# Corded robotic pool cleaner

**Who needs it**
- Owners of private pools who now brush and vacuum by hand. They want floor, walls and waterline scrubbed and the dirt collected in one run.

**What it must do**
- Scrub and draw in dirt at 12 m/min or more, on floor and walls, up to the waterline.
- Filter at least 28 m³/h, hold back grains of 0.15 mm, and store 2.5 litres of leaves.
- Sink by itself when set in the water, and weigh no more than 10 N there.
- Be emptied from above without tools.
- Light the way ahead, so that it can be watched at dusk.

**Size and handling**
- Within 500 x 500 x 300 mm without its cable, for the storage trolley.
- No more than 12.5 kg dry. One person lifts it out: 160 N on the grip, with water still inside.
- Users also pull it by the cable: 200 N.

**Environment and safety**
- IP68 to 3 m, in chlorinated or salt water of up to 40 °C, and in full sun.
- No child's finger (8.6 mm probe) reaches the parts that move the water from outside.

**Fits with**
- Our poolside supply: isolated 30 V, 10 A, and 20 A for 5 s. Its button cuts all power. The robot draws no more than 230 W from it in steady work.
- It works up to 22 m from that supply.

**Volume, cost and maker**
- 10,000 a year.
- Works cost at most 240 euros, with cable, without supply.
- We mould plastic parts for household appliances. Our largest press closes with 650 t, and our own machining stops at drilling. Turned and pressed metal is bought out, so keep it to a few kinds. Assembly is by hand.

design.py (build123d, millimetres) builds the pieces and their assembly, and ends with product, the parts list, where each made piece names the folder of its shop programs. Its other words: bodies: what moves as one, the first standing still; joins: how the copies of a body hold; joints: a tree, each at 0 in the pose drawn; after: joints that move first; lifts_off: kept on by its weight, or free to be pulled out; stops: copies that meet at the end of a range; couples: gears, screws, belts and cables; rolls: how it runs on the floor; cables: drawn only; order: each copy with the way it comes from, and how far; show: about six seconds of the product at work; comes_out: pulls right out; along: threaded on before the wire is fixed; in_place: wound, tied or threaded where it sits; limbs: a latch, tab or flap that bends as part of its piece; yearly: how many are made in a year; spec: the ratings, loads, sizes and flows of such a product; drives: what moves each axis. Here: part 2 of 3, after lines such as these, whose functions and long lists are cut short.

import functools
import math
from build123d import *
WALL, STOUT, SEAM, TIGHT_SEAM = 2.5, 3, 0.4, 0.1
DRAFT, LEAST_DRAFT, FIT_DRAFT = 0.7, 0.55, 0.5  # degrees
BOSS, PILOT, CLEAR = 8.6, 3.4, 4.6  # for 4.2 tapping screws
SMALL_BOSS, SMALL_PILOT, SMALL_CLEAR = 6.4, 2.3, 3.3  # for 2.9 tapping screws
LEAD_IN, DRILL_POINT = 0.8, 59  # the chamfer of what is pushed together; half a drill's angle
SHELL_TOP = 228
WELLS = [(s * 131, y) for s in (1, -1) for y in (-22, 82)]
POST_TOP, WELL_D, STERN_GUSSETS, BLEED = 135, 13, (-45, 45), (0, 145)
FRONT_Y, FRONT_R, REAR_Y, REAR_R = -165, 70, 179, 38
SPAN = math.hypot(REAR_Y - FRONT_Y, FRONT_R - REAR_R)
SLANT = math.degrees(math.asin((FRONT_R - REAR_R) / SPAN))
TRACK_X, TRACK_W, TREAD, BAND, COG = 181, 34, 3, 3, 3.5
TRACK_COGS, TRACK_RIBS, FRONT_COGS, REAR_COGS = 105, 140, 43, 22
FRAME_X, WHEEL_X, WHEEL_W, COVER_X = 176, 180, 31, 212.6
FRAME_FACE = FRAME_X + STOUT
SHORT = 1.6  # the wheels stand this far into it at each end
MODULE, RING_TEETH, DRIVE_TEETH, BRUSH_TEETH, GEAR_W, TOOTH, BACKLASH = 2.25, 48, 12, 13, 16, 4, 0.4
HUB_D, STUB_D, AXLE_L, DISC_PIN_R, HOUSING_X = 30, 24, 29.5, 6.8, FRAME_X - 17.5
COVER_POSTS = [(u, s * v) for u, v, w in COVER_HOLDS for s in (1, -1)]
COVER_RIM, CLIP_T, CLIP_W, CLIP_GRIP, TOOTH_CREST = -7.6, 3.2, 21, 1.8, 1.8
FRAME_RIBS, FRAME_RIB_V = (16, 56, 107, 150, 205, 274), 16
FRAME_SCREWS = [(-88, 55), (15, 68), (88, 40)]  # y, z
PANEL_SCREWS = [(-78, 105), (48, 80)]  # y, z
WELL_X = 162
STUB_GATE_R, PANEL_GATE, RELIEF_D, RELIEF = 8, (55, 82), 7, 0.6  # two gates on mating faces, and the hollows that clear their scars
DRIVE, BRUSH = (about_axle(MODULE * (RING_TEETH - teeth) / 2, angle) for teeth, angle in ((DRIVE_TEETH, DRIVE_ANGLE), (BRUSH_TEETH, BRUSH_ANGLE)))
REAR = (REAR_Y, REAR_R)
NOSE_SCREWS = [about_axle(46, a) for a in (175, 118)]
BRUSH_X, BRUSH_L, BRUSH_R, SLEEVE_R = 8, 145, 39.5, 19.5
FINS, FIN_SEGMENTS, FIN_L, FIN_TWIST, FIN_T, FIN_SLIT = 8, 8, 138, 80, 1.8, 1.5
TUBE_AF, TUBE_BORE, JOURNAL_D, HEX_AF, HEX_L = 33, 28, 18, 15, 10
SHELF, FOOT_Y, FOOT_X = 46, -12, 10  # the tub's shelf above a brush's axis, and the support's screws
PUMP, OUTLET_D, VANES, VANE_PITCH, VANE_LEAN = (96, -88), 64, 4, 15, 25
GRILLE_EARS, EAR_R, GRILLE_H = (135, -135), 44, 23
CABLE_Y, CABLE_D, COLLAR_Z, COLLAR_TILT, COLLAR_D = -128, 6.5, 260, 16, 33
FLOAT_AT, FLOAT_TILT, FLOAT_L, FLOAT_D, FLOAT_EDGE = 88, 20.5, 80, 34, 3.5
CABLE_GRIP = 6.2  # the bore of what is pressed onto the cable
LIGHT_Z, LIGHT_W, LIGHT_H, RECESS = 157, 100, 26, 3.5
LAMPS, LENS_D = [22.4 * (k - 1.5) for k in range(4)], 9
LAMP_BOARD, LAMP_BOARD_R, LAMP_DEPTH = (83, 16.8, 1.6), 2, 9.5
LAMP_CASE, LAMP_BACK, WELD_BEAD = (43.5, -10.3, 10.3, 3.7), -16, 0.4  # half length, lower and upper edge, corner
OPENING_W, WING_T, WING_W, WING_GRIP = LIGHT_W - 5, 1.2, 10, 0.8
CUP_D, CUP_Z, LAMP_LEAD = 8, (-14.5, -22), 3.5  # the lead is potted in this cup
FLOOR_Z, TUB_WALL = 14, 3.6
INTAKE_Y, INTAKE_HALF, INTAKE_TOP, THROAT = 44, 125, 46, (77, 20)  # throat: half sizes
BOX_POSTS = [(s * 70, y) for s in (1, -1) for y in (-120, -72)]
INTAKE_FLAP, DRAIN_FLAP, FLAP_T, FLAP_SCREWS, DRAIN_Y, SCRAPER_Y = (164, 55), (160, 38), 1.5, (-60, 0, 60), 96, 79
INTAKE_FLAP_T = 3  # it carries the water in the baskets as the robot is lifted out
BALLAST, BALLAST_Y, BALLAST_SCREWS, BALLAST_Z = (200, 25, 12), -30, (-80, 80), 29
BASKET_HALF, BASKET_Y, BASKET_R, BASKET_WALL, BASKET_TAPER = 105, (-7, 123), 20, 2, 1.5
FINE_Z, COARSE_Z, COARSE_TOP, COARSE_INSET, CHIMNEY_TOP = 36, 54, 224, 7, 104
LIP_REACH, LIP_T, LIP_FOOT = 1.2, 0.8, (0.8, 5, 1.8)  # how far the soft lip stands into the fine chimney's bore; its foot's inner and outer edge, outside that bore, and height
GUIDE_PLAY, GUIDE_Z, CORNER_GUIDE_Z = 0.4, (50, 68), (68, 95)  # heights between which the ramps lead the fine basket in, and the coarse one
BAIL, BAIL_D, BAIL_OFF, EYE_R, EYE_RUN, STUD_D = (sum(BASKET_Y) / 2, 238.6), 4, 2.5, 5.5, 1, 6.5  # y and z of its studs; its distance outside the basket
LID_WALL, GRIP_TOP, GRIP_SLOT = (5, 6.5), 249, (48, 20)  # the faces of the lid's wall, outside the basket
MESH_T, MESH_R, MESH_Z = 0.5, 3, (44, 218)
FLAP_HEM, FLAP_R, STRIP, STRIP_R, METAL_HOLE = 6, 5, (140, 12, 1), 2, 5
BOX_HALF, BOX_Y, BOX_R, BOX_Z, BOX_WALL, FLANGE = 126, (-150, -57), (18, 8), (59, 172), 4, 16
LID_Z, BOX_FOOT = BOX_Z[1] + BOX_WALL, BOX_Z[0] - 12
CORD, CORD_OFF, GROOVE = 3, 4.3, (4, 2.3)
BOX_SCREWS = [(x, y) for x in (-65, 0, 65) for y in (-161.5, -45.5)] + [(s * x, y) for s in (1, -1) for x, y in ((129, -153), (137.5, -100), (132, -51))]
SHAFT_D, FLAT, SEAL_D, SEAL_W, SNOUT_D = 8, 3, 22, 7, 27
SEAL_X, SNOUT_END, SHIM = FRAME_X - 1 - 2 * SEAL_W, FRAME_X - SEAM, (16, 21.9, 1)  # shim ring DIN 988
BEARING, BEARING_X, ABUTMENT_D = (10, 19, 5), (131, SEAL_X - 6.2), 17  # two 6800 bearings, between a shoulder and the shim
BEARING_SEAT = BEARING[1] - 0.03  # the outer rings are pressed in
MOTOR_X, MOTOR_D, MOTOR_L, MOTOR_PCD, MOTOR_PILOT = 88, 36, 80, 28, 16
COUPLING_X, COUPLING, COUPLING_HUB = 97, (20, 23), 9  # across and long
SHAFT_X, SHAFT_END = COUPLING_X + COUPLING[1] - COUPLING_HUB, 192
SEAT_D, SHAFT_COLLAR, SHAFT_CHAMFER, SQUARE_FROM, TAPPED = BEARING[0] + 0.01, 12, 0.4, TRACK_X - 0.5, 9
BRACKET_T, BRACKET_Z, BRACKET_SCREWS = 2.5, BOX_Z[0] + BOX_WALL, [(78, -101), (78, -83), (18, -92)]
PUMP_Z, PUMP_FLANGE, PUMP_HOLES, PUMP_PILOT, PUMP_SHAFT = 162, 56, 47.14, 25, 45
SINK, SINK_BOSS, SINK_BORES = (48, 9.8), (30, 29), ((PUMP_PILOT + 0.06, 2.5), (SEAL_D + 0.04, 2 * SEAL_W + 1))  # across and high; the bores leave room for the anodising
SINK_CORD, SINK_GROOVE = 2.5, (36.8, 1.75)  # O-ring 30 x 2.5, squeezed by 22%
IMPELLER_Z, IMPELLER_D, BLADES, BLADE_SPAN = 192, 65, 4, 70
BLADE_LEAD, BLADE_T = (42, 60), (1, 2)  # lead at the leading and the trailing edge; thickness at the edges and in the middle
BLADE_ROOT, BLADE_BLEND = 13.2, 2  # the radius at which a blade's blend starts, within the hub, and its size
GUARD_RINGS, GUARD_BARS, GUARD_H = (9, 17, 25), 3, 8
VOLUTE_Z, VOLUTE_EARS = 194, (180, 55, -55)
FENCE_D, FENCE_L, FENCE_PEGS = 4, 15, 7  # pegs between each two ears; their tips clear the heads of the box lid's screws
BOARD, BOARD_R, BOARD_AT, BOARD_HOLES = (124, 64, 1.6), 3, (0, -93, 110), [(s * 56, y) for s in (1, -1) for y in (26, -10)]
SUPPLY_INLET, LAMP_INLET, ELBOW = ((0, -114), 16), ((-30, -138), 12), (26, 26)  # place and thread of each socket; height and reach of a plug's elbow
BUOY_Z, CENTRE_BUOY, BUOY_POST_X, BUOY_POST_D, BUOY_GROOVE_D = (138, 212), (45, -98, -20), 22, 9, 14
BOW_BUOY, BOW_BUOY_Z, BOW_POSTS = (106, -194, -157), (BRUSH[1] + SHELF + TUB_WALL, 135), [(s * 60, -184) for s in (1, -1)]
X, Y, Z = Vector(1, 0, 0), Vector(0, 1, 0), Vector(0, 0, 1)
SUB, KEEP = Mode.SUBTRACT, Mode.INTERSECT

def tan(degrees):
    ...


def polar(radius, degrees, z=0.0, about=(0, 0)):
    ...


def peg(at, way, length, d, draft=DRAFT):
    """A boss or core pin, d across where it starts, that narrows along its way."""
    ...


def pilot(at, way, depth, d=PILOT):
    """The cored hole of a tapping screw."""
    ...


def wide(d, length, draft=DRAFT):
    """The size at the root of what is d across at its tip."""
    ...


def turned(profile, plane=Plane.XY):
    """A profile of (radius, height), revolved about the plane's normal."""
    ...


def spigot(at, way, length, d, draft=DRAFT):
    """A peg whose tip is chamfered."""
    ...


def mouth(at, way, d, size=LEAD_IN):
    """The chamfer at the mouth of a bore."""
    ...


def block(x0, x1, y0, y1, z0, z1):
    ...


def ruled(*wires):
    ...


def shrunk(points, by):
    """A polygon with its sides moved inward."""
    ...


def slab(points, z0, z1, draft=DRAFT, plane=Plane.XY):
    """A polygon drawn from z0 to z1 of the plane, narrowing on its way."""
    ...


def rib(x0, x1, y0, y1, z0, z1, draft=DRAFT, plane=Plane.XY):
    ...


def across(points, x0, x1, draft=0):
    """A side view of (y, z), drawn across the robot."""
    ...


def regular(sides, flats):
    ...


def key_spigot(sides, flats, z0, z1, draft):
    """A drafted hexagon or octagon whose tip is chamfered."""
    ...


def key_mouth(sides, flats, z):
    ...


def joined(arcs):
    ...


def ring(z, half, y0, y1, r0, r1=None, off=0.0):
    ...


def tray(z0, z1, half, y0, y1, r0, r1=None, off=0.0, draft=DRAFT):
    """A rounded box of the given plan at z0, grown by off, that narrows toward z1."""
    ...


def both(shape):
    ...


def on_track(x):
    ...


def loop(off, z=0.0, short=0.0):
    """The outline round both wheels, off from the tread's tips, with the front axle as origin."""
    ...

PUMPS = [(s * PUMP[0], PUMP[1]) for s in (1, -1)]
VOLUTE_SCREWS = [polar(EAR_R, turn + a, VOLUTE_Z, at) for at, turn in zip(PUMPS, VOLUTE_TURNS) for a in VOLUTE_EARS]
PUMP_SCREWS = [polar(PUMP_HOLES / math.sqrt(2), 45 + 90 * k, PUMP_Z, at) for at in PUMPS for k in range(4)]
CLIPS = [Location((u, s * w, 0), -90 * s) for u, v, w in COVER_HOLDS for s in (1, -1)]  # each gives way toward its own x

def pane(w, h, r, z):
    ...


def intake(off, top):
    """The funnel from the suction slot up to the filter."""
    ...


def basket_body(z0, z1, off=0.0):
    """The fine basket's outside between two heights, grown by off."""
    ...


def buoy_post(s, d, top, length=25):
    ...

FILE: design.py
def make_collar():
    tilt = Plane.XY.rotated((COLLAR_TILT, 0, 0))
    with BuildPart() as collar:
        add(turned([(0, 0), (COLLAR_D / 2, 0), (COLLAR_D / 2, 1.5), (COLLAR_D / 2 - 2, 2.8), (0, 3.6)], tilt))
        add(peg((0, 0, -5), Z, 6.5, 14, 0))
        add(turned([(0, -WALL), (9, -WALL), (9, -3.5), (6.5, -8), (0, -8)], tilt))
        Cylinder(CABLE_D / 2 + 0.1, 30, mode=SUB)
    return collar.part


def vane(k, t=2.0):
    x, lean = VANE_PITCH * (k - (VANES - 1) / 2), 15 * tan(VANE_LEAN)
    return [(x - lean - t / 2, GRILLE_H - 12.5), (x - lean + t / 2, GRILLE_H - 12.5), (x + t / 2, GRILLE_H + 2.5), (x - t / 2, GRILLE_H + 2.5)]


def under_vanes():
    """The room that the core fills, up to a line that zigzags from vane to vane."""
    ridge = [p for a, b, c, d in map(vane, range(VANES)) for p in (a, (b[0] - 0.2, b[1] + 0.1), c)]
    low = ridge[0][1]
    return slab([(-45, -1), (45, -1), (45, low), (ridge[-1][0] + 8, low), *ridge[::-1], (-45, low)], -45, 45, 0, Plane.XZ)


def make_grille():
    r = OUTLET_D / 2
    with BuildPart() as grille:
        with BuildSketch():
            Circle(r + 7)
            with Locations(*[polar(EAR_R - 4, a) for a in GRILLE_EARS]):
                Circle(8.5)
        extrude(amount=2)
        add(peg((0, 0, 0), Z, GRILLE_H, OUTLET_D + 5))
        add(turned([(0, 0), (r + 1.2, 0), (r + 0.1, 8), (r - 0.05, GRILLE_H), (0, GRILLE_H)]) & under_vanes(), mode=SUB)
        add(peg((0, 0, GRILLE_H), -Z, GRILLE_H, OUTLET_D + 0.7, LEAST_DRAFT) - under_vanes(), mode=SUB)
        within = turned([(0, 0), (r + 1, 0), (r + 1, GRILLE_H - 1.5), (r - 2.5, GRILLE_H + 2.5), (0, GRILLE_H + 2.5)])
        add([slab(vane(k), -40, 40, 0, Plane.XZ) & within for k in range(VANES)])
        with Locations(*[polar(EAR_R, a) for a in GRILLE_EARS]):
            Cylinder(SMALL_CLEAR / 2, 6, mode=SUB)
    return grille.part


# ---- Light; its pieces lie in the plane of the shell's front
def make_window():
    with BuildPart() as window:
        add(ruled(pane(LIGHT_W, LIGHT_H, 4, -RECESS), pane(LIGHT_W - 0.05, LIGHT_H - 0.05, 4, 1 - RECESS), pane(LIGHT_W - 1, LIGHT_H - 1, 3.5, -RECESS + 2)))
        # A spigot that sets it in the housing and holds the board down
        add(tray(-RECESS, -LAMP_DEPTH + 0.1, *LAMP_CASE, off=-1.7, draft=1) - tray(-LAMP_DEPTH, -RECESS, *LAMP_CASE, off=-3, draft=1))
        # A shallow lens over each lamp
        add([peg((x, 0, 2 - RECESS), Z, 0.6, LENS_D, 50) for x in LAMPS])
    return window.part


def wing(reach=0.0):
    """A sprung wing at the housing's end, which catches behind the shell's wall; reach gives the room outside it."""
    root, tip, top = LAMP_CASE[0] + 1.2, OPENING_W / 2 + WING_GRIP, -RECESS - WALL - TIGHT_SEAM
    if reach:
        return slab([(root + WING_T / 2, LAMP_BACK - 1), (reach, LAMP_BACK - 1), (reach, top - 0.2), (tip - 0.3, top - 0.2), (root + WING_T / 2, LAMP_BACK + 1.5)], -reach, reach, 0, Plane.XZ)
    outline = [(root - 2, LAMP_BACK), (root + WING_T - 0.4, LAMP_BACK), (tip, top), (tip - WING_T, top), (root, LAMP_BACK + 1.5), (root - 2, LAMP_BACK + 1.5)]
    return slab(outline, -WING_W / 2, WING_W / 2, 0, Plane.XZ)


def make_light_housing():
    """It is welded to the window by ultrasound, and leak-tested, before both go into the shell from the front"""
    rim, seat = -RECESS, -LAMP_DEPTH - LAMP_BOARD[2] - 0.1
    with BuildPart() as housing:
        add(tray(LAMP_BACK, rim, *LAMP_CASE, draft=LEAST_DRAFT))
        add([*both(wing()), peg((0, 0, LAMP_BACK + 1), -Z, LAMP_BACK + 1 - CUP_Z[1], CUP_D + 3.6, 1)])
        # The weld's energy director runs all round the rim; it is drawn as moulded, and melts into the window until the rim lies on it
        add(tray(rim, rim + WELD_BEAD, *LAMP_CASE, off=-0.4, draft=42) - tray(rim, rim + WELD_BEAD, *LAMP_CASE, off=-1.3, draft=-42))
        add([tray(rim, seat, *LAMP_CASE, off=-1.6, draft=LEAST_DRAFT), tray(seat, LAMP_BACK + 2, *LAMP_CASE, off=-3.2, draft=2) - peg((0, 0, LAMP_BACK), Z, 3, CUP_D + 3, 1)], mode=SUB)
        add(cup(), mode=SUB)
        Cylinder(LAMP_LEAD / 2 + 0.05, 50, mode=SUB)
    return housing.part


def cup():
    return peg((0, 0, CUP_Z[1]), Z, CUP_Z[0] - CUP_Z[1], CUP_D, 1)


def make_potting():
    """The lead's jacket ends in the resin, so that no water creeps along its cores."""
    with BuildPart() as resin:
        add(cup())
        Cylinder(LAMP_LEAD / 2, 50, mode=SUB)
    return resin.part


def make_lamp_board():
    with BuildPart() as board:
        with BuildSketch():
            RectangleRounded(*LAMP_BOARD[:2], LAMP_BOARD_R)
        extrude(amount=LAMP_BOARD[2])
    return board.part


# ---- Side frames
def make_left_frame():
    axle, face = (FRONT_Y, FRONT_R), on_track(FRAME_FACE)
    with BuildPart() as frame:
        add(on_track(FRAME_X) * ruled(loop(-7.5), loop(-7.5, STOUT)))
        # A rim toward the tub, wherever nose and panel leave the gap open
        rim = on_track(FRAME_X) * (ruled(loop(-8, 1), loop(-8.3, -19)) - ruled(loop(-10.7, 2), loop(-10.4, -20)))
        add(rim & across([(-240, -5), (-240, 32), (-190, 32), (70, 40), (112, 110), (240, 110), (240, -5)], 180, 150, DRAFT))
        # Stub axle with the bush's keys, brush housings, a cap that holds the snout and its seals, ribs, wells for screws
        add(spigot((FRAME_FACE - 1, *axle), X, AXLE_L + 2, STUB_D, FIT_DRAFT))
        add([rib(s * 15.5, s * 18.5, -2.4, 2.4, -1, 2.4, 0, face) for s in (1, -1)])
        add([peg((FRAME_X + 1, *at), -X, 18.5, wide(JOURNAL_D + 9.4, 18)) for at in (BRUSH, REAR)])
        add(peg((FRAME_X + 1, *DRIVE), -X, 8, SNOUT_D + 6))
        add([rib(u, SPAN + 23, v - 1.1, v + 1.1, 1, -13, plane=on_track(FRAME_X)) for u, v in ((FRAME_RIBS[1], FRAME_RIB_V), (-FRAME_RIB_V, -FRAME_RIB_V))])
        add([rib(u - 1.1, u + 1.1, u * tan(SLANT) + 9 - FRONT_R, FRAME_RIB_V, 1, -12.5, plane=on_track(FRAME_X)) for u in FRAME_RIBS])
        add([peg((FRAME_X + 1, y, z), -X, FRAME_X + 1 - WELL_X, 15.5, 2) for y, z in FRAME_SCREWS])
        add([face * peg((u, v, -1), Z, 11, 15) for u, v in COVER_POSTS])
        add(peg((FRAME_X, *axle), X, AXLE_L + 1, STUB_D - 6, FIT_DRAFT), mode=SUB)
        add(peg((WHEEL_X + AXLE_L - 2, *axle), -X, 12, wide(BOSS, 12)))
        add(pilot((WHEEL_X + AXLE_L, *axle), -X, 15), mode=SUB)
        add([on_track(WHEEL_X + AXLE_L) * peg((s * DISC_PIN_R, 0, 0), -Z, 4, 3, 0) for s in (1, -1)], mode=SUB)
        add([peg((HOUSING_X, *at), X, 21, JOURNAL_D + 4.4, FIT_DRAFT) for at in (BRUSH, REAR)], mode=SUB)
        add([peg((FRAME_X - 7, *DRIVE), X, 7, SNOUT_D + 0.5), peg((FRAME_X, *DRIVE), X, STOUT, SEAL_D - 4, 0)], mode=SUB)
        add([mouth((FRAME_X - 7, *DRIVE), X, SNOUT_D + 0.5, 1.2), *(mouth((HOUSING_X, *at), X, JOURNAL_D + 4.4) for at in (BRUSH, REAR))], mode=SUB)
        add([peg((FRAME_FACE, y, z), -X, FRAME_FACE - WELL_X - WALL, 10.5, 2) for y, z in FRAME_SCREWS], mode=SUB)
        add([peg((FRAME_FACE + 1, y, z), -X, 20, CLEAR, 0) for y, z in FRAME_SCREWS + NOSE_SCREWS + PANEL_SCREWS], mode=SUB)
        add([face * cut for u, v in COVER_POSTS for cut in (peg((u, v, 10), -Z, 10, 9.8), mouth((u, v, 10), -Z, 9.8))], mode=SUB)
        add(peg((FRAME_X, *PANEL_GATE), X, RELIEF, RELIEF_D, 20), mode=SUB)
        # Slots for the cover's clips; each tooth leads in at 29 degrees and lets go at 61, and an end of the cover comes off at about 25 N
        root = -CLIP_T / 2
        tooth = [(root - 2, -STOUT), (root - 2, 0), (root - 1.6, 2.2), (root, 2.2), (root + CLIP_GRIP + SEAM, -TOOTH_CREST), (root, -STOUT)]
        for clip in CLIPS:
            add(face * (clip * rib(root, CLIP_T + SEAM, -CLIP_W / 2 - 0.1, CLIP_W / 2 + 0.1, 1, -STOUT, 0)), mode=SUB)
            add(face * (clip * slab(tooth, -4, 4, 0, Plane.XZ)))
    return frame.part


def make_right_frame():
    with BuildPart() as frame:
        add(make_left_frame())
        mirror(about=Plane.YZ, mode=Mode.REPLACE)
    return frame.part


# ---- Track and cover; their x runs from the front axle to the rear one, their z outward
PITCH_OFF = -TREAD - BAND / 2
FRONT_ARC, REAR_ARC = (FRONT_R + PITCH_OFF) * math.radians(90 + SLANT), (REAR_R + PITCH_OFF) * math.radians(90 - SLANT)
HALF_LOOP = FRONT_ARC + REAR_Y - FRONT_Y - 2 * SHORT + REAR_ARC


def on_loop(s, off):
    """The point s along the track's pitch line from its foremost point, off outward from it."""
    s = (s + HALF_LOOP) % (2 * HALF_LOOP) - HALF_LOOP
    run, front, rear = abs(s), FRONT_R + PITCH_OFF, REAR_R + PITCH_OFF
    if run < FRONT_ARC:
        p = polar(front + off, 180 - math.degrees(run / front), 0, (SHORT, 0))
    elif run < HALF_LOOP - REAR_ARC:
        p = polar(front + off, 90 - SLANT, 0, (SHORT, 0)) + polar(run - FRONT_ARC, -SLANT)
    else:
        p = polar(rear + off, math.degrees((HALF_LOOP - run) / rear), 0, (SPAN - SHORT, 0))
    return p.X, math.copysign(p.Y, s)


def toothed(count, root, tip, root_w, tip_w):
    pitch = 2 * HALF_LOOP / count
    return [on_loop(k * pitch + w / 2, off) for k in range(count) for w, off in ((-root_w, root), (-tip_w, tip), (tip_w, tip), (root_w, root))]


def make_track():
    with BuildPart() as track:
        with BuildSketch():
            Polygon(*toothed(TRACK_RIBS, BAND / 2, BAND / 2 + TREAD, 5.6, 4.4)[::-1], align=None)
            Polygon(*toothed(TRACK_COGS, -BAND / 2, -BAND / 2 - COG, 4.4, 2.8)[::-1], align=None, mode=SUB)
        extrude(amount=TRACK_W, dir=Z)
        # The cogs end short of the outer edge, where the wheels' flanges run
        add(ruled(*(loop(-TREAD - BAND + 0.2, z, SHORT) for z in (WHEEL_W - 4, TRACK_W))), mode=SUB)
    return track.part


@functools.cache
def cover_body(depth):
    """Two round panels and the long one between them, with bevelled edges, depth below the outer face."""
    low, rise, slope = WALL - 1.5 - depth, 6, 1.85
    out = COVER_RIM - 0.3 + 1.5 * slope - 0.2 * depth
    discs = [((0, 0, low), FRONT_R + out), ((SPAN, 0, low), REAR_R + out)]
    with BuildPart() as body:
        add(ruled(loop(out - 0.1, low), loop(out - 0.1 - rise * slope, low + rise)) & block(15, SPAN, -80, 80, -10, 10))
        add([Solid.make_cone(r - 3.5 * slope + 0.9 + 0.4 * depth, r + 5.5 * slope + 0.9 + 0.4 * depth, 9, Plane(Vector(at) - Z * 0.5)) for at, r in discs], mode=SUB)
        add([Solid.make_cone(r, r - rise * slope, rise, Plane(at)) for at, r in discs])
    return body.part


def clip_windows(reach=3):
    foot = FRAME_X - COVER_X
    return [clip * block(1.9, -reach, -4.4, 4.4, foot + 0.2, foot + 5.8) for clip in CLIPS]


def make_cover():
    face = FRAME_FACE - COVER_X
    with BuildPart() as cover:
        add(cover_body(0) & block(-80, 400, -80, 80, WALL, 10))
        add(ruled(loop(COVER_RIM), loop(COVER_RIM, WALL)))
        add(cover_body(WALL) & block(-80, 400, -80, 80, -0.1, 10), mode=SUB)
        # Posts, clips and ribs, and a ring that rests on the front wheel's disc when the cover is knocked
        add([peg((u, v, 5), -Z, 5 - face, wide(9.2, 5 - face)) for u, v in COVER_POSTS])
        add(turned([(16, 5), (17.5, 5), (17.4, 0.1), (16.1, 0.1)]))
        add([clip * rib(-CLIP_T / 2, CLIP_T / 2, -CLIP_W / 2, CLIP_W / 2, 5, face - 7, LEAST_DRAFT) for clip in CLIPS])
        add([slab([(a - 2, s * v - 0.8), (b + 2, s * w - 0.8), (b + 2, s * w + 0.8), (a - 2, s * v + 0.8)], 5, -4) for (a, v), (b, w) in [COVER_POSTS[::2]] for s in (1, -1)])
        add([peg((u, v, face), Z, 4 - face, 6.2, LEAST_DRAFT) for u, v in COVER_POSTS] + clip_windows(), mode=SUB)
    return cover.part


# ---- Wheels and gears, with their z outward
def gear(teeth, inner, outer, thick, z, off):
    """An involute outline with teeth that are thick at the pitch circle, grown by off."""
    pitch, inner, outer = MODULE * teeth / 2, inner + off, outer + off
    base = pitch * math.cos(math.radians(20))

    def half(r):
        roll = math.acos(min(base / r, 1))
        return math.degrees((thick / 2 + off) / pitch + tan(20) - math.radians(20) - math.tan(roll) + roll)

    radii = (inner, (inner + outer) / 2 + 0.3, outer)
    return joined([[polar(r, 360 * k / teeth + s * half(r), z) for r in radii[::-s]] for k in range(teeth) for s in (-1, 1)])


def sprocket(radius, cogs, turn):
    """The blank of a wheel: grooves for the track's cogs, and a flange at the outer face."""
    tip, pitch, top = radius - TREAD - BAND, radius + PITCH_OFF, WHEEL_W - 2.4

    def outline(z, off):
        steps = ((-2.75 + off, tip + off), (-2.15 + off, tip - COG - 0.4 + off), (2.15 - off, tip - COG - 0.4 + off), (2.75 - off, tip + off))
        return Wire.make_polygon([polar(r, turn + 360 * k / cogs + math.degrees(w / pitch), z) for k in range(cogs) for w, r in steps])

    return ruled(outline(0, -0.8), outline(LEAD_IN, -0.27), outline(top, 0)) + peg((0, 0, top), Z, 2.4, 2 * tip + 0.2, 0)


def make_front_wheel():
    web = GEAR_W + 4.6
    with BuildPart() as wheel:
        add(sprocket(FRONT_R, FRONT_COGS, 180))
        add(ruled(*(gear(RING_TEETH, 52.8, 57.9, TOOTH + BACKLASH, z, off) for z, off in ((0, 0.6), (LEAD_IN, 0.1), (web, -0.1)))), mode=SUB)
        add(peg((0, 0, WHEEL_W), -Z, WHEEL_W - web - WALL, 116.8, 2), mode=SUB)
        add([peg((0, 0, web + 1), -Z, web - 1, HUB_D + 7), peg((0, 0, web + 1), Z, AXLE_L - web - 1.4, HUB_D + 7)])
        # Four spokes with two ribs each
        with BuildSketch(Plane.XY.offset(web)):
            Circle(49)
            Circle(23, mode=SUB)
            with PolarLocations(0, 2, 0, 180):
                Rectangle(110, 24, mode=SUB)
        extrude(amount=STOUT, mode=SUB)
        add([rib(16, 58, s * 7 - 0.9, s * 7 + 0.9, web + 1, AXLE_L - 1).rotate(Axis.Z, 90 * k) for k in range(4) for s in (1, -1)])
        add([peg((0, 0, 0), Z, WHEEL_W, HUB_D + 0.4, FIT_DRAFT), mouth((0, 0, 2), Z, HUB_D + 0.4)], mode=SUB)
    return wheel.part


def hex_socket(z):
    return [slab(regular(6, HEX_AF + 0.3), z, z + HEX_L, FIT_DRAFT), key_mouth(6, HEX_AF + 0.3, z)]


def make_rear_wheel():
    seat = TRACK_X - WHEEL_X
    with BuildPart() as wheel:
        add(sprocket(REAR_R, REAR_COGS, 180 / REAR_COGS))
        add([peg((0, 0, 0), Z, seat + HEX_L, 51, 1), peg((0, 0, WHEEL_W), -Z, WHEEL_W - seat - HEX_L - STOUT, 51.5, 1)], mode=SUB)
        add(slab(regular(6, HEX_AF + 6), seat + HEX_L + 1, seat))
        add([rib(9.5, 26, -1, 1, seat + HEX_L + 1, seat + 1).rotate(Axis.Z, 60 * k) for k in range(6)])
        add(hex_socket(seat), mode=SUB)
        Cylinder(CLEAR / 2, 60, mode=SUB)
    return wheel.part


def pinion_blank(teeth):
    return ruled(*(gear(teeth, 11.7, MODULE * teeth / 2 + 2.9, TOOTH, z, off) for z, off in ((0, 0.1), (GEAR_W - LEAD_IN, -0.09), (GEAR_W, -0.6))))


def d_bore(z0, z1, play=0.03):
    """A bore for a shaft of 8 with a flat toward +x; it is snug at z1, and has draft toward its mouth."""
    return peg((0, 0, z1), -Z, z1 - z0, SHAFT_D + play, -LEAST_DRAFT) & rib(-6, FLAT + play / 2, -6, 6, z1, z0, -LEAST_DRAFT)


def screw_well(floor):
    """A pinion's screw lies sunk, 2.5 or more clear of the wheel's spokes."""
    return [peg((0, 0, GEAR_W), -Z, GEAR_W - floor, 9.2, 2), peg((0, 0, 0), Z, GEAR_W, CLEAR, 0)]


def make_drive_pinion():
    """The shaft's square bears on four flats, with 7 MPa at the rated torque and 15 at the peak."""
    depth, square = SHAFT_END - TRACK_X, 2 * FLAT + 0.03
    with BuildPart() as pinion:
        add(pinion_blank(DRIVE_TEETH))
        add(turned([(6.5, 0), (9.4, 0), (9.2, GEAR_W - STOUT), (6.7, GEAR_W - STOUT)]), mode=SUB)
        with PolarLocations(0, 4, 45):
            add(rib(6, 10, -1.1, 1.1, GEAR_W - STOUT + 0.5, 0))
        add([slab(regular(4, square), depth, 0, -FIT_DRAFT), key_mouth(4, square, 0), *screw_well(depth + STOUT)], mode=SUB)
    return pinion.part


def make_brush_pinion():
    with BuildPart() as pinion:
        add(pinion_blank(BRUSH_TEETH))
        add([*hex_socket(0), *screw_well(HEX_L + STOUT)], mode=SUB)
        # Its outer face is cored round the screw's well
        add(turned([(6.8, GEAR_W), (9.8, GEAR_W), (9.7, HEX_L + STOUT), (6.9, HEX_L + STOUT)]), mode=SUB)
    return pinion.part


def make_wheel_bush():
    """From the side frame's face; two notches take the frame's keys."""
    length = WHEEL_X + AXLE_L - FRAME_FACE - 0.3
    with BuildPart() as bush:
        add([peg((0, 0, 0), Z, 2.7, 39, 0), spigot((0, 0, 0), Z, length, HUB_D + 0.1, FIT_DRAFT)])
        add([peg((0, 0, 0), Z, length, STUB_D + 0.15, FIT_DRAFT), mouth((0, 0, 0), Z, STUB_D + 0.15), *both(block(15.3, 21, -2.6, 2.6, 0, 2.7))], mode=SUB)
    return bush.part


def make_wheel_disc():
    with BuildPart() as disc:
        add(turned([(CLEAR / 2, 0), (21, 0), (21, 1.8), (19, STOUT), (CLEAR / 2, STOUT)]))
        add([peg((s * DISC_PIN_R, 0, 0), -Z, 2.5, 2.7, 3) for s in (1, -1)])
        add([peg((0, s * STUB_GATE_R, 0), Z, RELIEF, RELIEF_D, 20) for s in (1, -1)], mode=SUB)
    return disc.part


# ---- Brushes; their z points outward
def sleeve(hand):
    # Each fin is a helix of flat segments
    step, twist = (FIN_L + FIN_SLIT - 1) / FIN_SEGMENTS, hand * FIN_TWIST / BRUSH_L
    lean = math.atan((BRUSH_R - 3) * math.radians(twist))
    half = step / math.cos(lean) / 2 - FIN_SLIT / 2 - 0.1
    points = [(SLEEVE_R - 1, -FIN_T * 0.7), (BRUSH_R + 1, -FIN_T / 2), (BRUSH_R + 1, FIN_T / 2), (SLEEVE_R - 1, FIN_T * 0.7)]
    segment = slab(points, -half, half, 0).rotate(Axis.X, -math.degrees(lean)) & peg((0, 0, -step), Z, 2 * step, 2 * BRUSH_R, 0).rotate(Axis.Z, 180)
    with BuildPart() as brush:
        Cylinder(SLEEVE_R, BRUSH_L, align=(Align.CENTER, Align.CENTER, Align.MIN))
        with PolarLocations(0, FINS):
            add([Location((0, 0, z), twist * z) * segment for z in (FIN_L / 2 + (k + 0.5 - FIN_SEGMENTS / 2) * step for k in range(FIN_SEGMENTS))])
        add([slab(regular(8, TUBE_AF), 0, BRUSH_L, 0), key_mouth(8, TUBE_AF, 0)], mode=SUB)
    return brush.part


def make_left_sleeve():
    return sleeve(1)


def make_right_sleeve():
    return sleeve(-1)


def make_brush_tube():
    with BuildPart() as tube:
        with BuildSketch():
            Polygon(*regular(8, TUBE_AF), align=None)
            Polygon(*regular(8, TUBE_BORE), align=None, mode=SUB)
        extrude(amount=BRUSH_L)
    return tube.part


def plug_blank():
    """A flange on z = 0, and a hollow spigot that goes into the tube."""
    return (peg((0, 0, 0), Z, STOUT, 2 * SLEEVE_R - 1, 0) + key_spigot(8, TUBE_BORE - 0.1, 0, -16, LEAST_DRAFT)) - peg((0, 0, -16), Z, 16, TUBE_BORE - 5)


PLUG_NECK = TRACK_X - BRUSH_X - BRUSH_L


def make_drive_plug():
    with BuildPart() as plug:
        add([plug_blank(), peg((0, 0, STOUT), Z, PLUG_NECK - STOUT, JOURNAL_D, FIT_DRAFT), key_spigot(6, HEX_AF + 0.1, PLUG_NECK, PLUG_NECK + HEX_L, FIT_DRAFT)])
        add([peg((0, 0, 0), Z, PLUG_NECK - STOUT, JOURNAL_D - 6), pilot((0, 0, PLUG_NECK + HEX_L), -Z, 17)], mode=SUB)
        add([peg(polar(5.3, 30 + 60 * k, PLUG_NECK + HEX_L), -Z, HEX_L, 2.6, FIT_DRAFT) for k in range(6)], mode=SUB)
    return plug.part


def make_idle_plug():
    with BuildPart() as plug:
        add(plug_blank())
        # Its blind bore shuts the pin in, a funnel finds the pin while the roller hangs in its bush, and four holes flood and drain the tube
        add(peg((0, 0, 0), -Z, 15.2, 11.6))
        add([peg((0, 0, STOUT), -Z, 16, 6.5, LEAST_DRAFT), mouth((0, 0, STOUT), -Z, 6.5, 2.5)], mode=SUB)
        with PolarLocations(8.7, 4, 45):
            Cylinder(1.75, 2 * STOUT, mode=SUB)
    return plug.part


def make_brush_bush():
    """Its flange lies against the inner end of the side frame's housing, at z = 0."""
    with BuildPart() as bush:
        add([peg((0, 0, 0), -Z, 2, JOURNAL_D + 10, 0), spigot((0, 0, 0), Z, 20, JOURNAL_D + 4.5, FIT_DRAFT)])
        add([peg((0, 0, -2), Z, 22, JOURNAL_D + 0.3, FIT_DRAFT), mouth((0, 0, -2), Z, JOURNAL_D + 0.3, 1)], mode=SUB)
    return bush.part


def make_brush_support():
    """Its origin is on the brush's axis."""
    half = BRUSH_X - STOUT - 0.5
    outline = [*(tuple(polar(20, a))[:2] for a in range(150, 376, 15)), (FOOT_Y + 8, SHELF - 1), (FOOT_Y - 8, SHELF - 1)]
    with BuildPart() as support:
        for s in (1, -1):
            add(across(outline, 0, s * half, 1))
            add(across([tuple(p)[:2] for p in shrunk(outline, 2.6)], s * (half + 0.1), s * 1.5, 1), mode=SUB)
            add(peg((0, 0, 0), X * s, half, 12))
        add(both(rib(FOOT_Y - 8, FOOT_Y + 8, SHELF - STOUT - 0.1, SHELF, 0, FOOT_X + 5, LEAST_DRAFT, Plane.YZ)))
        add(both(rib(FOOT_Y - CLEAR / 2, FOOT_Y + CLEAR / 2, SHELF - 4, SHELF + 1, FOOT_X - CLEAR / 2, FOOT_X + 6, -DRAFT, Plane.YZ)) + [peg((-10, 0, 0), X, 20, 5.9, 0)], mode=SUB)
    return support.part


# ---- Motor unit
# Heat, in water of 40 C: a pump motor loses 15 W, through its face and a wetted aluminium sink (1.7 K/W), and stays under 65 C;
# a gearmotor at its rated torque loses 9.6 W, half through its bracket and the box's floor (7 K/W) and half through the air, and stays under 80 C
def box_plan(z, off):
    return ring(z, BOX_HALF, *BOX_Y, *BOX_R, off)


@functools.cache
def box_body(depth, top=BOX_Z[1]):
    """The motor box without its flange, depth inside its outer face; its chin clears the front brush."""
    low = BOX_Z[0] + depth
    with BuildPart() as body:
        add(tray(top, low, BOX_HALF, *BOX_Y, *BOX_R, BOX_WALL - depth, LEAST_DRAFT))
        add(across([(-160, low + 24 + 0.4 * depth), (-135 + 0.4 * depth, low - 1), (-160, low - 1)], -140, 140), mode=SUB)
    return body.part


def board_post(x, y, off):
    return peg((x + BOARD_AT[0], y + BOARD_AT[1], BOX_Z[0] + bool(off)), Z, BOARD_AT[2] - BOX_Z[0] - bool(off) - 13 + off, 7 + 2 * off, 2.5)


def snout_bores():
    """Both bearings and the seals sit in bores that are reamed in line; each shoulder has its tool's slope, and touches an outer ring only."""
    seats = [(x, *step) for x, d, length, slope in ((SEAL_X - SHIM[2], SEAL_D, 16, DRILL_POINT), (BEARING_X[0], BEARING_SEAT, 30, 45)) for step in ((1, length, d, 0), (-1, 1.2, d, slope))]
    bores = [peg((s * start, *DRIVE), X * s * way, length, d, draft) for s in (1, -1) for start, way, length, d, draft in (*seats, (BEARING_X[0], -1, 11, ABUTMENT_D, LEAST_DRAFT))]
    return bores + [mouth((s * SNOUT_END, *DRIVE), X * -s, SEAL_D, 0.5) for s in (1, -1)]


def make_motor_box():
    top = BOX_Z[1]
    with BuildPart() as box:
        add(box_body(0))
        add(ruled(box_plan(top - 4.6, 2), box_plan(top - 3.6, FLANGE), box_plan(top, FLANGE - 0.1)))
        add([peg((x, y, top - 1), -Z, 13, wide(BOSS, 13)) for x, y in BOX_SCREWS])
        add([peg((x, y, BOX_Z[0] + 1), -Z, 13, wide(BOSS, 13)) for x, y in BOX_POSTS])
        add([spigot((s * 122, *DRIVE), X * s, SNOUT_END - 122, wide(SNOUT_D, SNOUT_END - 122, LEAST_DRAFT), LEAST_DRAFT) for s in (1, -1)])
        add(box_body(BOX_WALL, top + 1), mode=SUB)
        add([board_post(x, y, STOUT) for x, y in BOARD_HOLES])
        add([peg((x + BOARD_AT[0], y + BOARD_AT[1], BOARD_AT[2] - 11), Z, 11, wide(SMALL_BOSS, 11)) for x, y in BOARD_HOLES])
        add([peg((s * x, y, BOX_Z[0] + 1), -Z, 11, wide(BOSS, 11)) for s in (1, -1) for x, y in BRACKET_SCREWS])
        add(tray(top, top - GROOVE[1], BOX_HALF, *BOX_Y, *BOX_R, CORD_OFF + GROOVE[0] / 2, 2) - tray(top, top - GROOVE[1], BOX_HALF, *BOX_Y, *BOX_R, CORD_OFF - GROOVE[0] / 2, -2), mode=SUB)
        add([*snout_bores(), *(board_post(x, y, 0) for x, y in BOARD_HOLES)], mode=SUB)
        add([pilot((x, y, top), -Z, 15) for x, y in BOX_SCREWS] + [pilot((x, y, BOX_FOOT), Z, 13) for x, y in BOX_POSTS], mode=SUB)
        add([pilot((s * x, y, BRACKET_Z), -Z, 11.5) for s in (1, -1) for x, y in BRACKET_SCREWS], mode=SUB)
        add([pilot((x + BOARD_AT[0], y + BOARD_AT[1], BOARD_AT[2]), -Z, 10, SMALL_PILOT) for x, y in BOARD_HOLES], mode=SUB)
    return box.part


def inlet_hole(at, d, play):
    """A socket's thread has a flat, which keeps it from turning in the lid."""
    return peg((*at, BOX_Z[1] - 5), Z, BOX_WALL + 5, d + play, 0) & block(at[0] - d, at[0] + d, at[1] - d, at[1] + d / 2 - 1 + play / 2, 150, 200)


def make_box_lid():
    low = BOX_Z[1]
    with BuildPart() as lid:
        add(tray(low, LID_Z, BOX_HALF, *BOX_Y, *BOX_R, FLANGE, 1))
        # A lip that sets it in the box, and ribs against the water's pressure
        add(tray(low, low - 4, BOX_HALF, *BOX_Y, *BOX_R, -0.3, 3) - tray(low, low - 4, BOX_HALF, *BOX_Y, *BOX_R, -2.6, -3) - [block(s * 66, s * 130, -119, -50, low - 5, low) for s in (1, -1)])
        add([rib(x - 1.2, x + 1.2, BOX_Y[0] + 1, BOX_Y[1] - 1, low + 1, low - 9) for x in (-56, 22, 56)] + [rib(-56, 56, y - 1.2, y + 1.2, low + 1, low - 9) for y in (-98, -78)])
        add([peg((x, y, LID_Z), Z, 1, SINK_GROOVE[0] + 8, 45) for x, y in PUMPS])
        add([peg(p + Z * 11, -Z, 11, wide(BOSS - 0.6, 11)) for p in PUMP_SCREWS] + [peg(p - Z * 20, Z, 20, wide(BOSS, 20)) for p in VOLUTE_SCREWS])
        for x, y in PUMPS:
            add([peg((x, y, low), Z, SINK_GROOVE[1], SINK_GROOVE[0], 0), peg((x, y, LID_Z + 1), -Z, BOX_WALL + 1, SINK_BOSS[0] + 0.3, LEAST_DRAFT)], mode=SUB)
        add([pilot(p, Z, 11.7) for p in PUMP_SCREWS] + [pilot(p, -Z, 18) for p in VOLUTE_SCREWS], mode=SUB)
        add([*(peg((x, y, low), Z, BOX_WALL, CLEAR, 0) for x, y in BOX_SCREWS), inlet_hole(*SUPPLY_INLET, 0.3), inlet_hole(*LAMP_INLET, 0.3)], mode=SUB)
    return lid.part


def make_pump_sink():
    """It stands through the lid into the pump's inflow: the motor's pilot and both seals are true to each other in it, and its O-ring presses it on the motor's face."""
    (disc, thick), (boss, top), ((pilot_d, recess_), (bore, deep)), c = SINK, SINK_BOSS, SINK_BORES, SHAFT_CHAMFER
    outside = [(disc / 2 - c, 0), (disc / 2, c), (disc / 2, thick - c), (disc / 2 - c, thick), (boss / 2, thick), (boss / 2, top - LEAD_IN), (boss / 2 - LEAD_IN, top)]
    inside = [(bore / 2 + c, top), (bore / 2, top - 1), (bore / 2, top - deep), (SHAFT_D / 2 + 1, top - deep), (SHAFT_D / 2 + 1, recess_), (pilot_d / 2, recess_), (pilot_d / 2, c), (pilot_d / 2 + c, 0)]
    with BuildPart() as sink:
        with BuildSketch(Plane.XZ):
            Polygon(*outside, *inside, align=None)
        revolve(axis=Axis.Z)
    return sink.part


def shaft_steps():
    """The drive shaft's diameters from the coupling outward, each with where it ends: the outer bearing passes over the seals' track without touching it."""
    (inner, outer), width = (x - SHAFT_X for x in BEARING_X), BEARING[2]
    return [(SHAFT_D - 0.02, inner - 1), (SEAT_D, inner + width), (SHAFT_COLLAR, outer), (SEAT_D, outer + width + 0.6), (SHAFT_D, SHAFT_END - SHAFT_X)]

def make_drive_shaft():
    (stub, a), (seat, b), (collar, d), (_, e), (track, end) = ((size / 2, to) for size, to in shaft_steps())
    c = SHAFT_CHAMFER
    with BuildPart() as shaft:
        with BuildSketch(Plane.XZ):
            Polygon((0, 0), (stub - c, 0), (stub, c), (stub, a), (seat - c, a), (seat, a + c), (seat, b), (collar, b), (collar, d), (seat, d),
                    (seat, e - c), (seat - c, e), (track, e), (track, end - c), (track - c, end), (0, end), align=None)
        revolve(axis=Axis.Z)
        add(turned([(0, end), (2.2, end), (2, end - 0.2), (2, end - TAPPED), (1.65, end - TAPPED), (1.65, end - TAPPED - 3), (0, end - TAPPED - 3 - 1.65 / tan(DRILL_POINT))]), mode=SUB)
        # A flat for the coupling's screw, and the pinion's square
        add([block(FLAT, 5, -5, 5, 0, COUPLING_HUB), *(block(FLAT, 5, -5, 5, SQUARE_FROM - SHAFT_X, end).rotate(Axis.Z, 90 * k) for k in range(4))], mode=SUB)
    return shaft.part


BRACKET_BEND, BRACKET_TOE, BRACKET_FOOT, BRACKET_CORNER, MOTOR_HOLE, POST_HOLE = 2.5, 8, (-132, -62), 1.3, 3.4, 15
BRACKET_KNEE = BRACKET_Z + BRACKET_BEND + BRACKET_T
BRACKET_POSTS = [(x + BOARD_AT[0], y + BOARD_AT[1]) for x, y in BOARD_HOLES[:2]]
MOTOR_HOLES = [polar(MOTOR_PCD / 2, 45 + 90 * k) for k in range(4)]


def bracket_face():
    """The upright's outline in y and z, from one end of the bend round to the other."""
    (y, z), (y0, y1) = DRIVE, BRACKET_FOOT
    return [(y1, BRACKET_KNEE), (y1, z - 4), (y + 20, z + 17), (y - 17, z + 17), (y - 17, z - 11.5), (y0, BRACKET_KNEE + 2), (y0, BRACKET_KNEE)]


def bracket_foot():
    """The foot's outline in x and y, with a notch for the board's rear post."""
    (x, y), (y0, y1), heel, r = BRACKET_POSTS[0], BRACKET_FOOT, MOTOR_X - BRACKET_BEND, POST_HOLE / 2
    return [(heel, y0), (BRACKET_TOE, y0), (BRACKET_TOE, y1), (x - r, y1), (x - r, y - r), (x + r, y - r), (x + r, y1), (heel, y1)]


def bracket(hand):
    """An angle between a gearmotor's face and the box's floor, in its place. Its wide foot is bedded in heat-conducting paste, which is not drawn"""
    r, t, (y0, y1) = BRACKET_BEND, BRACKET_T, BRACKET_FOOT
    with BuildPart() as part:
        with BuildSketch(Plane.YZ.offset(MOTOR_X)) as face:
            Polygon(*bracket_face(), align=None)
            fillet(face.vertices().filter_by(lambda v: abs(v.Y - BRACKET_KNEE) > 0.1), BRACKET_CORNER)
            with Locations(DRIVE):
                Circle(MOTOR_PILOT / 2 + 0.1, mode=SUB)
                with Locations(*MOTOR_HOLES):
                    Circle(MOTOR_HOLE / 2, mode=SUB)
        extrude(amount=t, dir=X)
        with BuildSketch(Plane.XZ.offset(-y0)):
            with Locations((MOTOR_X - r, BRACKET_KNEE)):
                Circle(r + t)
                Circle(r, mode=SUB)
                Rectangle(10, 10, align=(Align.MIN, Align.MAX), mode=KEEP)
        extrude(amount=y1 - y0, dir=Y)
        with BuildSketch(Plane.XY.offset(BRACKET_Z)) as foot:
            Polygon(*bracket_foot()[::-1], align=None)
            fillet(foot.vertices().filter_by(lambda v: v.X < MOTOR_X - r - 0.1), BRACKET_CORNER)
            with Locations(*BRACKET_SCREWS):
                Circle(METAL_HOLE / 2, mode=SUB)
            with Locations(BRACKET_POSTS[1]):
                Circle(POST_HOLE / 2, mode=SUB)
        extrude(amount=t, dir=Z)
        if hand < 0:
            mirror(about=Plane.YZ, mode=Mode.REPLACE)
    return part.part


def make_left_bracket():
    return bracket(1)


def make_right_bracket():
    return bracket(-1)


def blade_station(hand, share):
    """The radial plane at a share of a blade's span, with its origin as high as the cambered middle face, and the thickness there."""
    a, lead = BLADE_SPAN * share, BLADE_LEAD[0] + (BLADE_LEAD[1] - BLADE_LEAD[0]) * share / 2
    out = polar(1, hand * a)
    return Plane(Z * (3 + lead * a / 360), x_dir=out, z_dir=out.cross(Z)), BLADE_T[0] + (BLADE_T[1] - BLADE_T[0]) * 4 * share * (1 - share)


def blade(hand):
    """It tapers to both edges, and is rounded into the hub."""
    def section(plane, t):
        side = [(BLADE_ROOT - 1, t / 2 + BLADE_BLEND + 0.2), (BLADE_ROOT, t / 2 + BLADE_BLEND + 0.2), (BLADE_ROOT, t / 2), (IMPELLER_D / 2, t / 2)]
        face = Face(Wire.make_polygon([*((r, -h) for r, h in side), *side[::-1]]))
        return plane * face.fillet_2d(BLADE_BLEND, face.vertices().group_by(Axis.X)[1].sort_by(Axis.Y)[1:3]).outer_wire()

    return Solid.make_loft([section(*blade_station(hand, k / 5)) for k in range(6)])


def under_blades(hand):
    room = Wire.make_polygon([(12, -20), (IMPELLER_D / 2 + 3, -20), (IMPELLER_D / 2 + 3, 0), (12, 0)])
    return [Solid.make_loft([blade_station(hand, k / 5)[0] * room for k in range(6)]).rotate(Axis.Z, 360 * n / BLADES) for n in range(BLADES)]


def impeller(hand):
    depth = PUMP_Z + PUMP_SHAFT - IMPELLER_Z
    with BuildPart() as wheel:
        add(turned([(0, 0), (14, 0), (13.8, depth + 1.5), (11, depth + STOUT), (0, depth + STOUT)]))
        # Under the blades the hub's draft runs the other way
        add([room & turned([(13.4, 0), (15, 0), (15, depth + 1), (13.6, depth + 1)]) for room in under_blades(hand)], mode=SUB)
        with PolarLocations(0, BLADES):
            add(blade(hand))
        add([turned([(6.4, 0), (11.4, 0), (11.1, depth), (6.7, depth)]), d_bore(0, depth), peg((0, 0, 0), Z, 0.6, 9.2, 45)], mode=SUB)
        fillet(wheel.edges().filter_by(GeomType.CIRCLE).filter_by(lambda e: SHAFT_D / 2 + 1 < e.radius < BLADE_ROOT and abs(e.arc_center.Z - depth) < 0.01), WALL / 2)
        Cylinder(CLEAR / 2, 50, mode=SUB)
    return wheel.part


def make_left_impeller():
    return impeller(1)


def make_right_impeller():
    return impeller(-1)


def make_volute():
    r, height = IMPELLER_D / 2 + 1.1, SHELL_TOP - VOLUTE_Z - 0.3
    with BuildPart() as volute:
        with BuildSketch(Plane.XZ):
            Polygon((r + 3, 0), (r + 6, 0), (r + 6, WALL), (r + 2.5, STOUT + 1), (r + 2.1, height), (r - 0.55, height), (r, STOUT), (r + 0.9, 0.9), align=None)
        revolve(axis=Axis.Z)
        with BuildSketch():
            for a in VOLUTE_EARS:
                with Locations(Location(polar(EAR_R - 1, a), a)):
                    RectangleRounded(12.5, 12, 4)
                with Locations(polar(EAR_R, a)):
                    Circle(CLEAR / 2, mode=SUB)
        extrude(amount=STOUT)
        # A fence of pegs round the inlet keeps the slack of the leads out of the impeller, and a child's finger while the baskets are out: no gap passes 6.8
        for a, b in zip(VOLUTE_EARS, (*VOLUTE_EARS[1:], VOLUTE_EARS[0] - 360)):
            add([peg(polar(r + 4.5, a + (b - a) * (k + 1) / (FENCE_PEGS + 1), 0.5), -Z, FENCE_L + 0.5, FENCE_D) for k in range(FENCE_PEGS)])
        # A guard over the impeller, whose bars also take the swirl out of the jet; no gap passes 7.5, and a child's finger is 8.6
        low = height - GUARD_H
        with PolarLocations(0, GUARD_BARS, 0, 180):
            add(rib(-r - 0.6, r + 0.6, -0.85, 0.85, height, low))
        add([turned([(g - 0.75, low), (g + 0.75, low), (g + 0.85, height), (g - 0.85, height)]) for g in GUARD_RINGS])
    return volute.part


# ---- Filter
def basket_face(k, off):
    """The plane of a basket's wall (front, left, rear, right), off outside the fine basket; its y is the height, and its half width."""
    out, mid = polar(1, 90 * k - 90), sum(BASKET_Y) / 2
    reach, half = ((BASKET_Y[1] - mid, BASKET_HALF), (BASKET_HALF, BASKET_Y[1] - mid))[k % 2]
    return Plane(Y * mid + out * (reach + off - SHELL_TOP * tan(BASKET_TAPER)), x_dir=Z.cross(out), z_dir=out - Z * tan(BASKET_TAPER)), half - BASKET_R


def openings(k, off, columns, bar, rows):
    """Windows through one wall of a basket."""
    plane, half = basket_face(k, off)
    step = (2 * half - 10 + bar) / columns[k % 2]
    return [rib(5 - half + c * step, 5 - half + (c + 1) * step - bar, z0, z1, 1, -BASKET_WALL - 0.4, 4, plane) for c in range(columns[k % 2]) for z0, z1 in rows]


def fine_windows(k):
    return openings(k, 0, (4, 2), 5, ((MESH_Z[0] + 5, 128), (134, MESH_Z[1] - 5)))


def coarse_slots(k):
    return openings(k, -COARSE_INSET, (17, 9), 4, ((66, 134), (142, 212)))


def tabs(off, half, z0, z1):
    """A tab on each side wall of a basket."""
    return both(rib(BASKET_HALF + off - BASKET_WALL - 0.1, BASKET_HALF + off + 0.2, BAIL[0] - half, BAIL[0] + half, z0, z1, LEAST_DRAFT))


def finger_hole(k, reach=1):
    """The slots that the coarse basket is lifted out of the fine one by."""
    (w, h), s, x = GRIP_SLOT, 2 - k, BASKET_HALF - COARSE_INSET
    return [block(s * (x - BASKET_WALL - 0.5), s * (x + reach), BAIL[0] - w / 2, BAIL[0] + w / 2, COARSE_TOP, COARSE_TOP + h)] if k % 2 else []


def stud_core(k):
    s = 2 - k
    return [peg((s * (BASKET_HALF + BAIL_OFF + BAIL_D), *BAIL), X * -s, BAIL_OFF + BAIL_D + 0.5, 3, 1)] if k % 2 else []


def chimney(gap, off, z0, z1, draft=1):
    """A basket's chimney, whose bore starts gap outside the funnel's throat, grown by off."""
    return tray(z0, z1, THROAT[0] + 0.5, INTAKE_Y - THROAT[1], INTAKE_Y + THROAT[1], 5.5, off=gap + off, draft=draft)


def fine_chimney(off, z0, z1, draft=1):
    return chimney(3.5, off, z0, z1, draft)


def coarse_chimney(off, z0, z1, draft=1):
    return chimney(5.9, off, z0, z1, draft)


def corner_guides():
    """Ribs in the fine basket's corners, whose ramps lead the coarse one home before the chimneys meet."""
    def out(z, off):
        return BASKET_R + off - (SHELL_TOP - z) * tan(BASKET_TAPER)

    (low, high), land = CORNER_GUIDE_Z, GUIDE_PLAY - COARSE_INSET
    outline = [(out(z, off), z) for z, off in ((FINE_Z + 1, land), (low, land), (high, -BASKET_WALL + 0.3), (high, -1), (FINE_Z + 1, -1))]
    guide = ruled(*(Wire.make_polygon([(r, s * (0.6 + (high - z) * tan(FIT_DRAFT)), z) for r, z in outline]) for s in (1, -1)))
    return [g for y, turn in ((BASKET_Y[0] + BASKET_R, -45), (BASKET_Y[1] - BASKET_R, 45)) for g in both(Location((BASKET_HALF - BASKET_R, y, 0), turn) * guide)]


def make_fine_basket():
    top, rim, rest = COARSE_Z + 10, SHELL_TOP + WALL, BAIL[1] + EYE_R - BAIL_D / 2
    with BuildPart() as basket:
        add([basket_body(FINE_Z, rim), tray(SHELL_TOP, rim, BASKET_HALF, *BASKET_Y, BASKET_R, off=LID_WALL[1] + 0.5, draft=2)])
        add(basket_body(FINE_Z + BASKET_WALL, SHELL_TOP + 4, -BASKET_WALL), mode=SUB)
        # The chimney is chamfered at its rim and at its mouth
        add(fine_chimney(BASKET_WALL, FINE_Z + 1, top) & fine_chimney(BASKET_WALL - 1.6, top, FINE_Z, -30))
        add([*corner_guides(), *(rib(-80, 80, y - 0.9, y + 0.9, FINE_Z + 1, COARSE_Z) for y in (11, 100))])
        # Studs for the bail, and two rests that hold it a finger's height over the rim
        add(tabs(0, 11, SHELL_TOP + 1, BAIL[1] + 8) + both(peg((BASKET_HALF - 1, *BAIL), X, BAIL_OFF + BAIL_D / 2 + 1, STUD_D + 0.1, 1)))
        add(both(rib(44, 46, BASKET_Y[0] - BAIL_OFF - BAIL_D / 2, BASKET_Y[0] + 1, rim - 1, rest)))
        add([fine_chimney(0, FINE_Z, top + 1), fine_chimney(1, FINE_Z, FINE_Z + 1.5, 40), *(w for k in range(4) for w in fine_windows(k) + stud_core(k))], mode=SUB)
    return basket.part


def moulded_lip():
    """The soft lip as its mould forms it on the fine basket's foot, with its edge flat and at full reach."""
    inner, outer, high = LIP_FOOT
    low = FINE_Z - high
    with BuildPart() as lip:
        add(fine_chimney(outer, FINE_Z, low))
        add([fine_chimney(inner, FINE_Z + 1, low + LIP_T), fine_chimney(-LIP_REACH, FINE_Z + 1, low - 1)], mode=SUB)
    return lip.part


def make_filter_lip():
    """The lip as it sits: the funnel bends its edge upward, where the water's pressure holds it shut. What is bent aside is drawn cut off at the funnel's face."""
    with BuildPart() as lip:
        add(moulded_lip())
        add(intake(WALL + 0.03, INTAKE_TOP), mode=SUB)
    return lip.part


def make_bail():
    """It lifts both baskets, and lies folded round the front of the rim; its eyes are sprung over the studs, and the load draws them inward."""
    (y, z), x, front, r = BAIL, BASKET_HALF + BAIL_OFF, BASKET_Y[0] - BAIL_OFF, BASKET_R + BAIL_OFF
    with BuildPart() as bail:
        with BuildLine():
            FilletPolyline(*[(s * x, v, z + EYE_R) for s, v in ((1, y), (1, front), (-1, front), (-1, y))], radius=r)
            for s in (1, -1):
                ThreePointArc((s * x, y, z + EYE_R), (s * x, y + EYE_R, z), (s * x, y, z - EYE_R))
                Line((s * x, y, z - EYE_R), (s * x, y - EYE_RUN, z - EYE_R))
                TangentArc((s * x, y - EYE_RUN, z - EYE_R), (s * x, y - EYE_RUN - EYE_R, z), tangent=-Y)
        with BuildSketch(Plane((x, y - EYE_RUN - EYE_R, z))):
            Circle(BAIL_D / 2)
        sweep()
    return bail.part


FLAP_Y = INTAKE_Y - THROAT[1] - 2.5


def make_coarse_basket():
    with BuildPart() as basket:
        add([basket_body(COARSE_Z, COARSE_TOP, -COARSE_INSET), basket_body(COARSE_TOP - WALL, COARSE_TOP, -BASKET_WALL - 0.6)])
        add(basket_body(COARSE_Z + BASKET_WALL, COARSE_TOP + 1, -COARSE_INSET - BASKET_WALL), mode=SUB)
        add([*tabs(-COARSE_INSET, GRIP_SLOT[0] / 2 + 8, COARSE_TOP - 1, GRIP_TOP), coarse_chimney(BASKET_WALL, COARSE_Z + 1, CHIMNEY_TOP)])
        add([coarse_chimney(0, COARSE_Z, CHIMNEY_TOP - WALL), coarse_chimney(1, COARSE_Z, COARSE_Z + 1.5, 40)], mode=SUB)
        add([peg((x, FLAP_Y, CHIMNEY_TOP - 1), -Z, 10, wide(BOSS - 1, 10)) for x in FLAP_SCREWS])
        # The port under the flap is 156 x 38: 32 m3/h pass it at 1.5 m/s, and lose 0.025 bar
        add(tray(CHIMNEY_TOP - 3, CHIMNEY_TOP + 1, INTAKE_FLAP[0] / 2 - 4, FLAP_Y + 8, FLAP_Y + INTAKE_FLAP[1] - FLAP_HEM - 3, 8, draft=0), mode=SUB)
        add([pilot((x, FLAP_Y, CHIMNEY_TOP), -Z, 12) for x in FLAP_SCREWS] + [w for k in range(4) for w in coarse_slots(k) + finger_hole(k)], mode=SUB)
    return basket.part


def mesh_size(k):
    return 2 * basket_face(k, 0)[1] - 1, MESH_Z[1] - MESH_Z[0]


def mesh(k):
    with BuildPart() as panel:
        with BuildSketch():
            RectangleRounded(*mesh_size(k), MESH_R)
        extrude(amount=MESH_T)
    return panel.part


def make_wide_mesh():
    return mesh(0)


def make_narrow_mesh():
    return mesh(1)


def flap(size, thickness):
    """Its screws stand on the x axis."""
    with BuildPart() as sheet:
        with BuildSketch():
            with Locations((0, size[1] / 2 - FLAP_HEM)):
                RectangleRounded(*size, FLAP_R)
            with Locations(*[(x, 0) for x in FLAP_SCREWS]):
                Circle(CLEAR / 2, mode=SUB)
        extrude(amount=thickness)
    return sheet.part


def make_intake_flap():
    return flap(INTAKE_FLAP, INTAKE_FLAP_T)


def make_drain_flap():
    return flap(DRAIN_FLAP, FLAP_T)


def make_flap_strip():
    with BuildPart() as strip:
        with BuildSketch():
            RectangleRounded(*STRIP[:2], STRIP_R)
            with Locations(*[(x, 0) for x in FLAP_SCREWS]):
                Circle(METAL_HOLE / 2, mode=SUB)
        extrude(amount=STRIP[2])
    return strip.part


def make_scraper():
    with BuildPart() as scraper:
        add([block(-135, 135, -8, 6.5, -FLAP_T, 0), rib(-135, 135, -10.4, -7.4, 0, 1 - FLOOR_Z, 3)])
        add([block(x - 0.7, x + 0.7, -12, -6, -FLOOR_Z, -5) for x in range(-108, 109, 27)], mode=SUB)
        with Locations(*[(x, 0) for x in FLAP_SCREWS]):
            Cylinder(CLEAR / 2, 6, mode=SUB)
    return scraper.part


def make_ballast():
    with BuildPart() as ballast:
        Box(*BALLAST, align=(Align.CENTER, Align.CENTER, Align.MIN))
        with Locations(*[(x, 0, BALLAST[2]) for x in BALLAST_SCREWS]):
            Hole(METAL_HOLE / 2)
    return ballast.part


def make_buoy():
    """A foam block that is pushed onto two wells of the shell; its origin is midway between them."""
    span = WELLS[1][1] - WELLS[0][1]
    with BuildPart() as buoy:
        add(tray(*BUOY_Z[::-1], 14, -span / 2 - 14, span / 2 + 14, 13, draft=1.5))
        add([peg((0, s * span / 2, SHELL_TOP), -Z, 90, 0.97 * (WELL_D + 2 * WALL), 1) for s in (1, -1)], mode=SUB)
    return buoy.part


def make_centre_buoy():
    """A foam block on two posts of the shell, shut in by the motor box's lid."""
    with BuildPart() as buoy:
        add(tray(SHELL_TOP - WALL, LID_Z + 1, *CENTRE_BUOY, 8, draft=1.5))
        add([buoy_post(s, BUOY_POST_D - 0.3, SHELL_TOP - 1, 27) for s in (1, -1)], mode=SUB)
        # A groove clears the lid's middle screw, either way round; under the pumps' suction the block bears flat on the lid, and props the shell's top
        add(peg((0, CENTRE_BUOY[1], LID_Z), Y, CENTRE_BUOY[2] - CENTRE_BUOY[1], BUOY_GROOVE_D, 0), mode=SUB)
    return buoy.part


def make_bow_buoy():
    """A foam block on two posts of the tub's shelf, shut in by the shell's sloping front."""
    with BuildPart() as buoy:
        add(tray(*BOW_BUOY_Z, *BOW_BUOY, 13, draft=1.5))
        add([peg((*at, BOW_BUOY_Z[0] - 1), Z, 28, BUOY_POST_D - 0.3) for at in BOW_POSTS], mode=SUB)
    return buoy.part


def make_cable_float():
    r, half = FLOAT_D / 2, FLOAT_L / 2
    with BuildPart() as body:
        with BuildSketch(Plane.XZ) as profile:
            with BuildLine():
                Spline((r - 7, 0), (r - 2.4, half * 0.4), (r, half * 0.9), (r - 2, half * 1.5), (r - 7, FLOAT_L))
                Polyline((r - 7, FLOAT_L), (CABLE_GRIP / 2, FLOAT_L), (CABLE_GRIP / 2, 0), (r - 7, 0))
            make_face()
            fillet(profile.vertices().filter_by(lambda v: v.X > CABLE_GRIP), FLOAT_EDGE)
        revolve(axis=Axis.Z)
    return body.part


def make_control_board():
    with BuildPart() as board:
        with BuildSketch():
            RectangleRounded(*BOARD[:2], BOARD_R)
            with Locations(*BOARD_HOLES):
                Circle(1.6, mode=SUB)
        extrude(amount=BOARD[2])
    return board.part


# ---- Bought parts
def make_screw(d, length, head, high, tapping=True):
    """A pan head screw."""
    tip = [(0, -length), (0.1 * d, -length), (d / 2, 0.8 * d - length)] if tapping else [(0, -length), (0.39 * d, -length), (d / 2, 0.12 * d - length)]
    with BuildPart() as screw:
        add(turned([*tip, (d / 2, 0), (head / 2, 0), (head / 2, 0.5 * high), (0.32 * head, high), (0, high)]))
        with Locations((0, 0, high)), PolarLocations(0, 2, 0, 180):
            Box(0.5 * head, 0.2 * d, high, mode=SUB)
    return screw.part
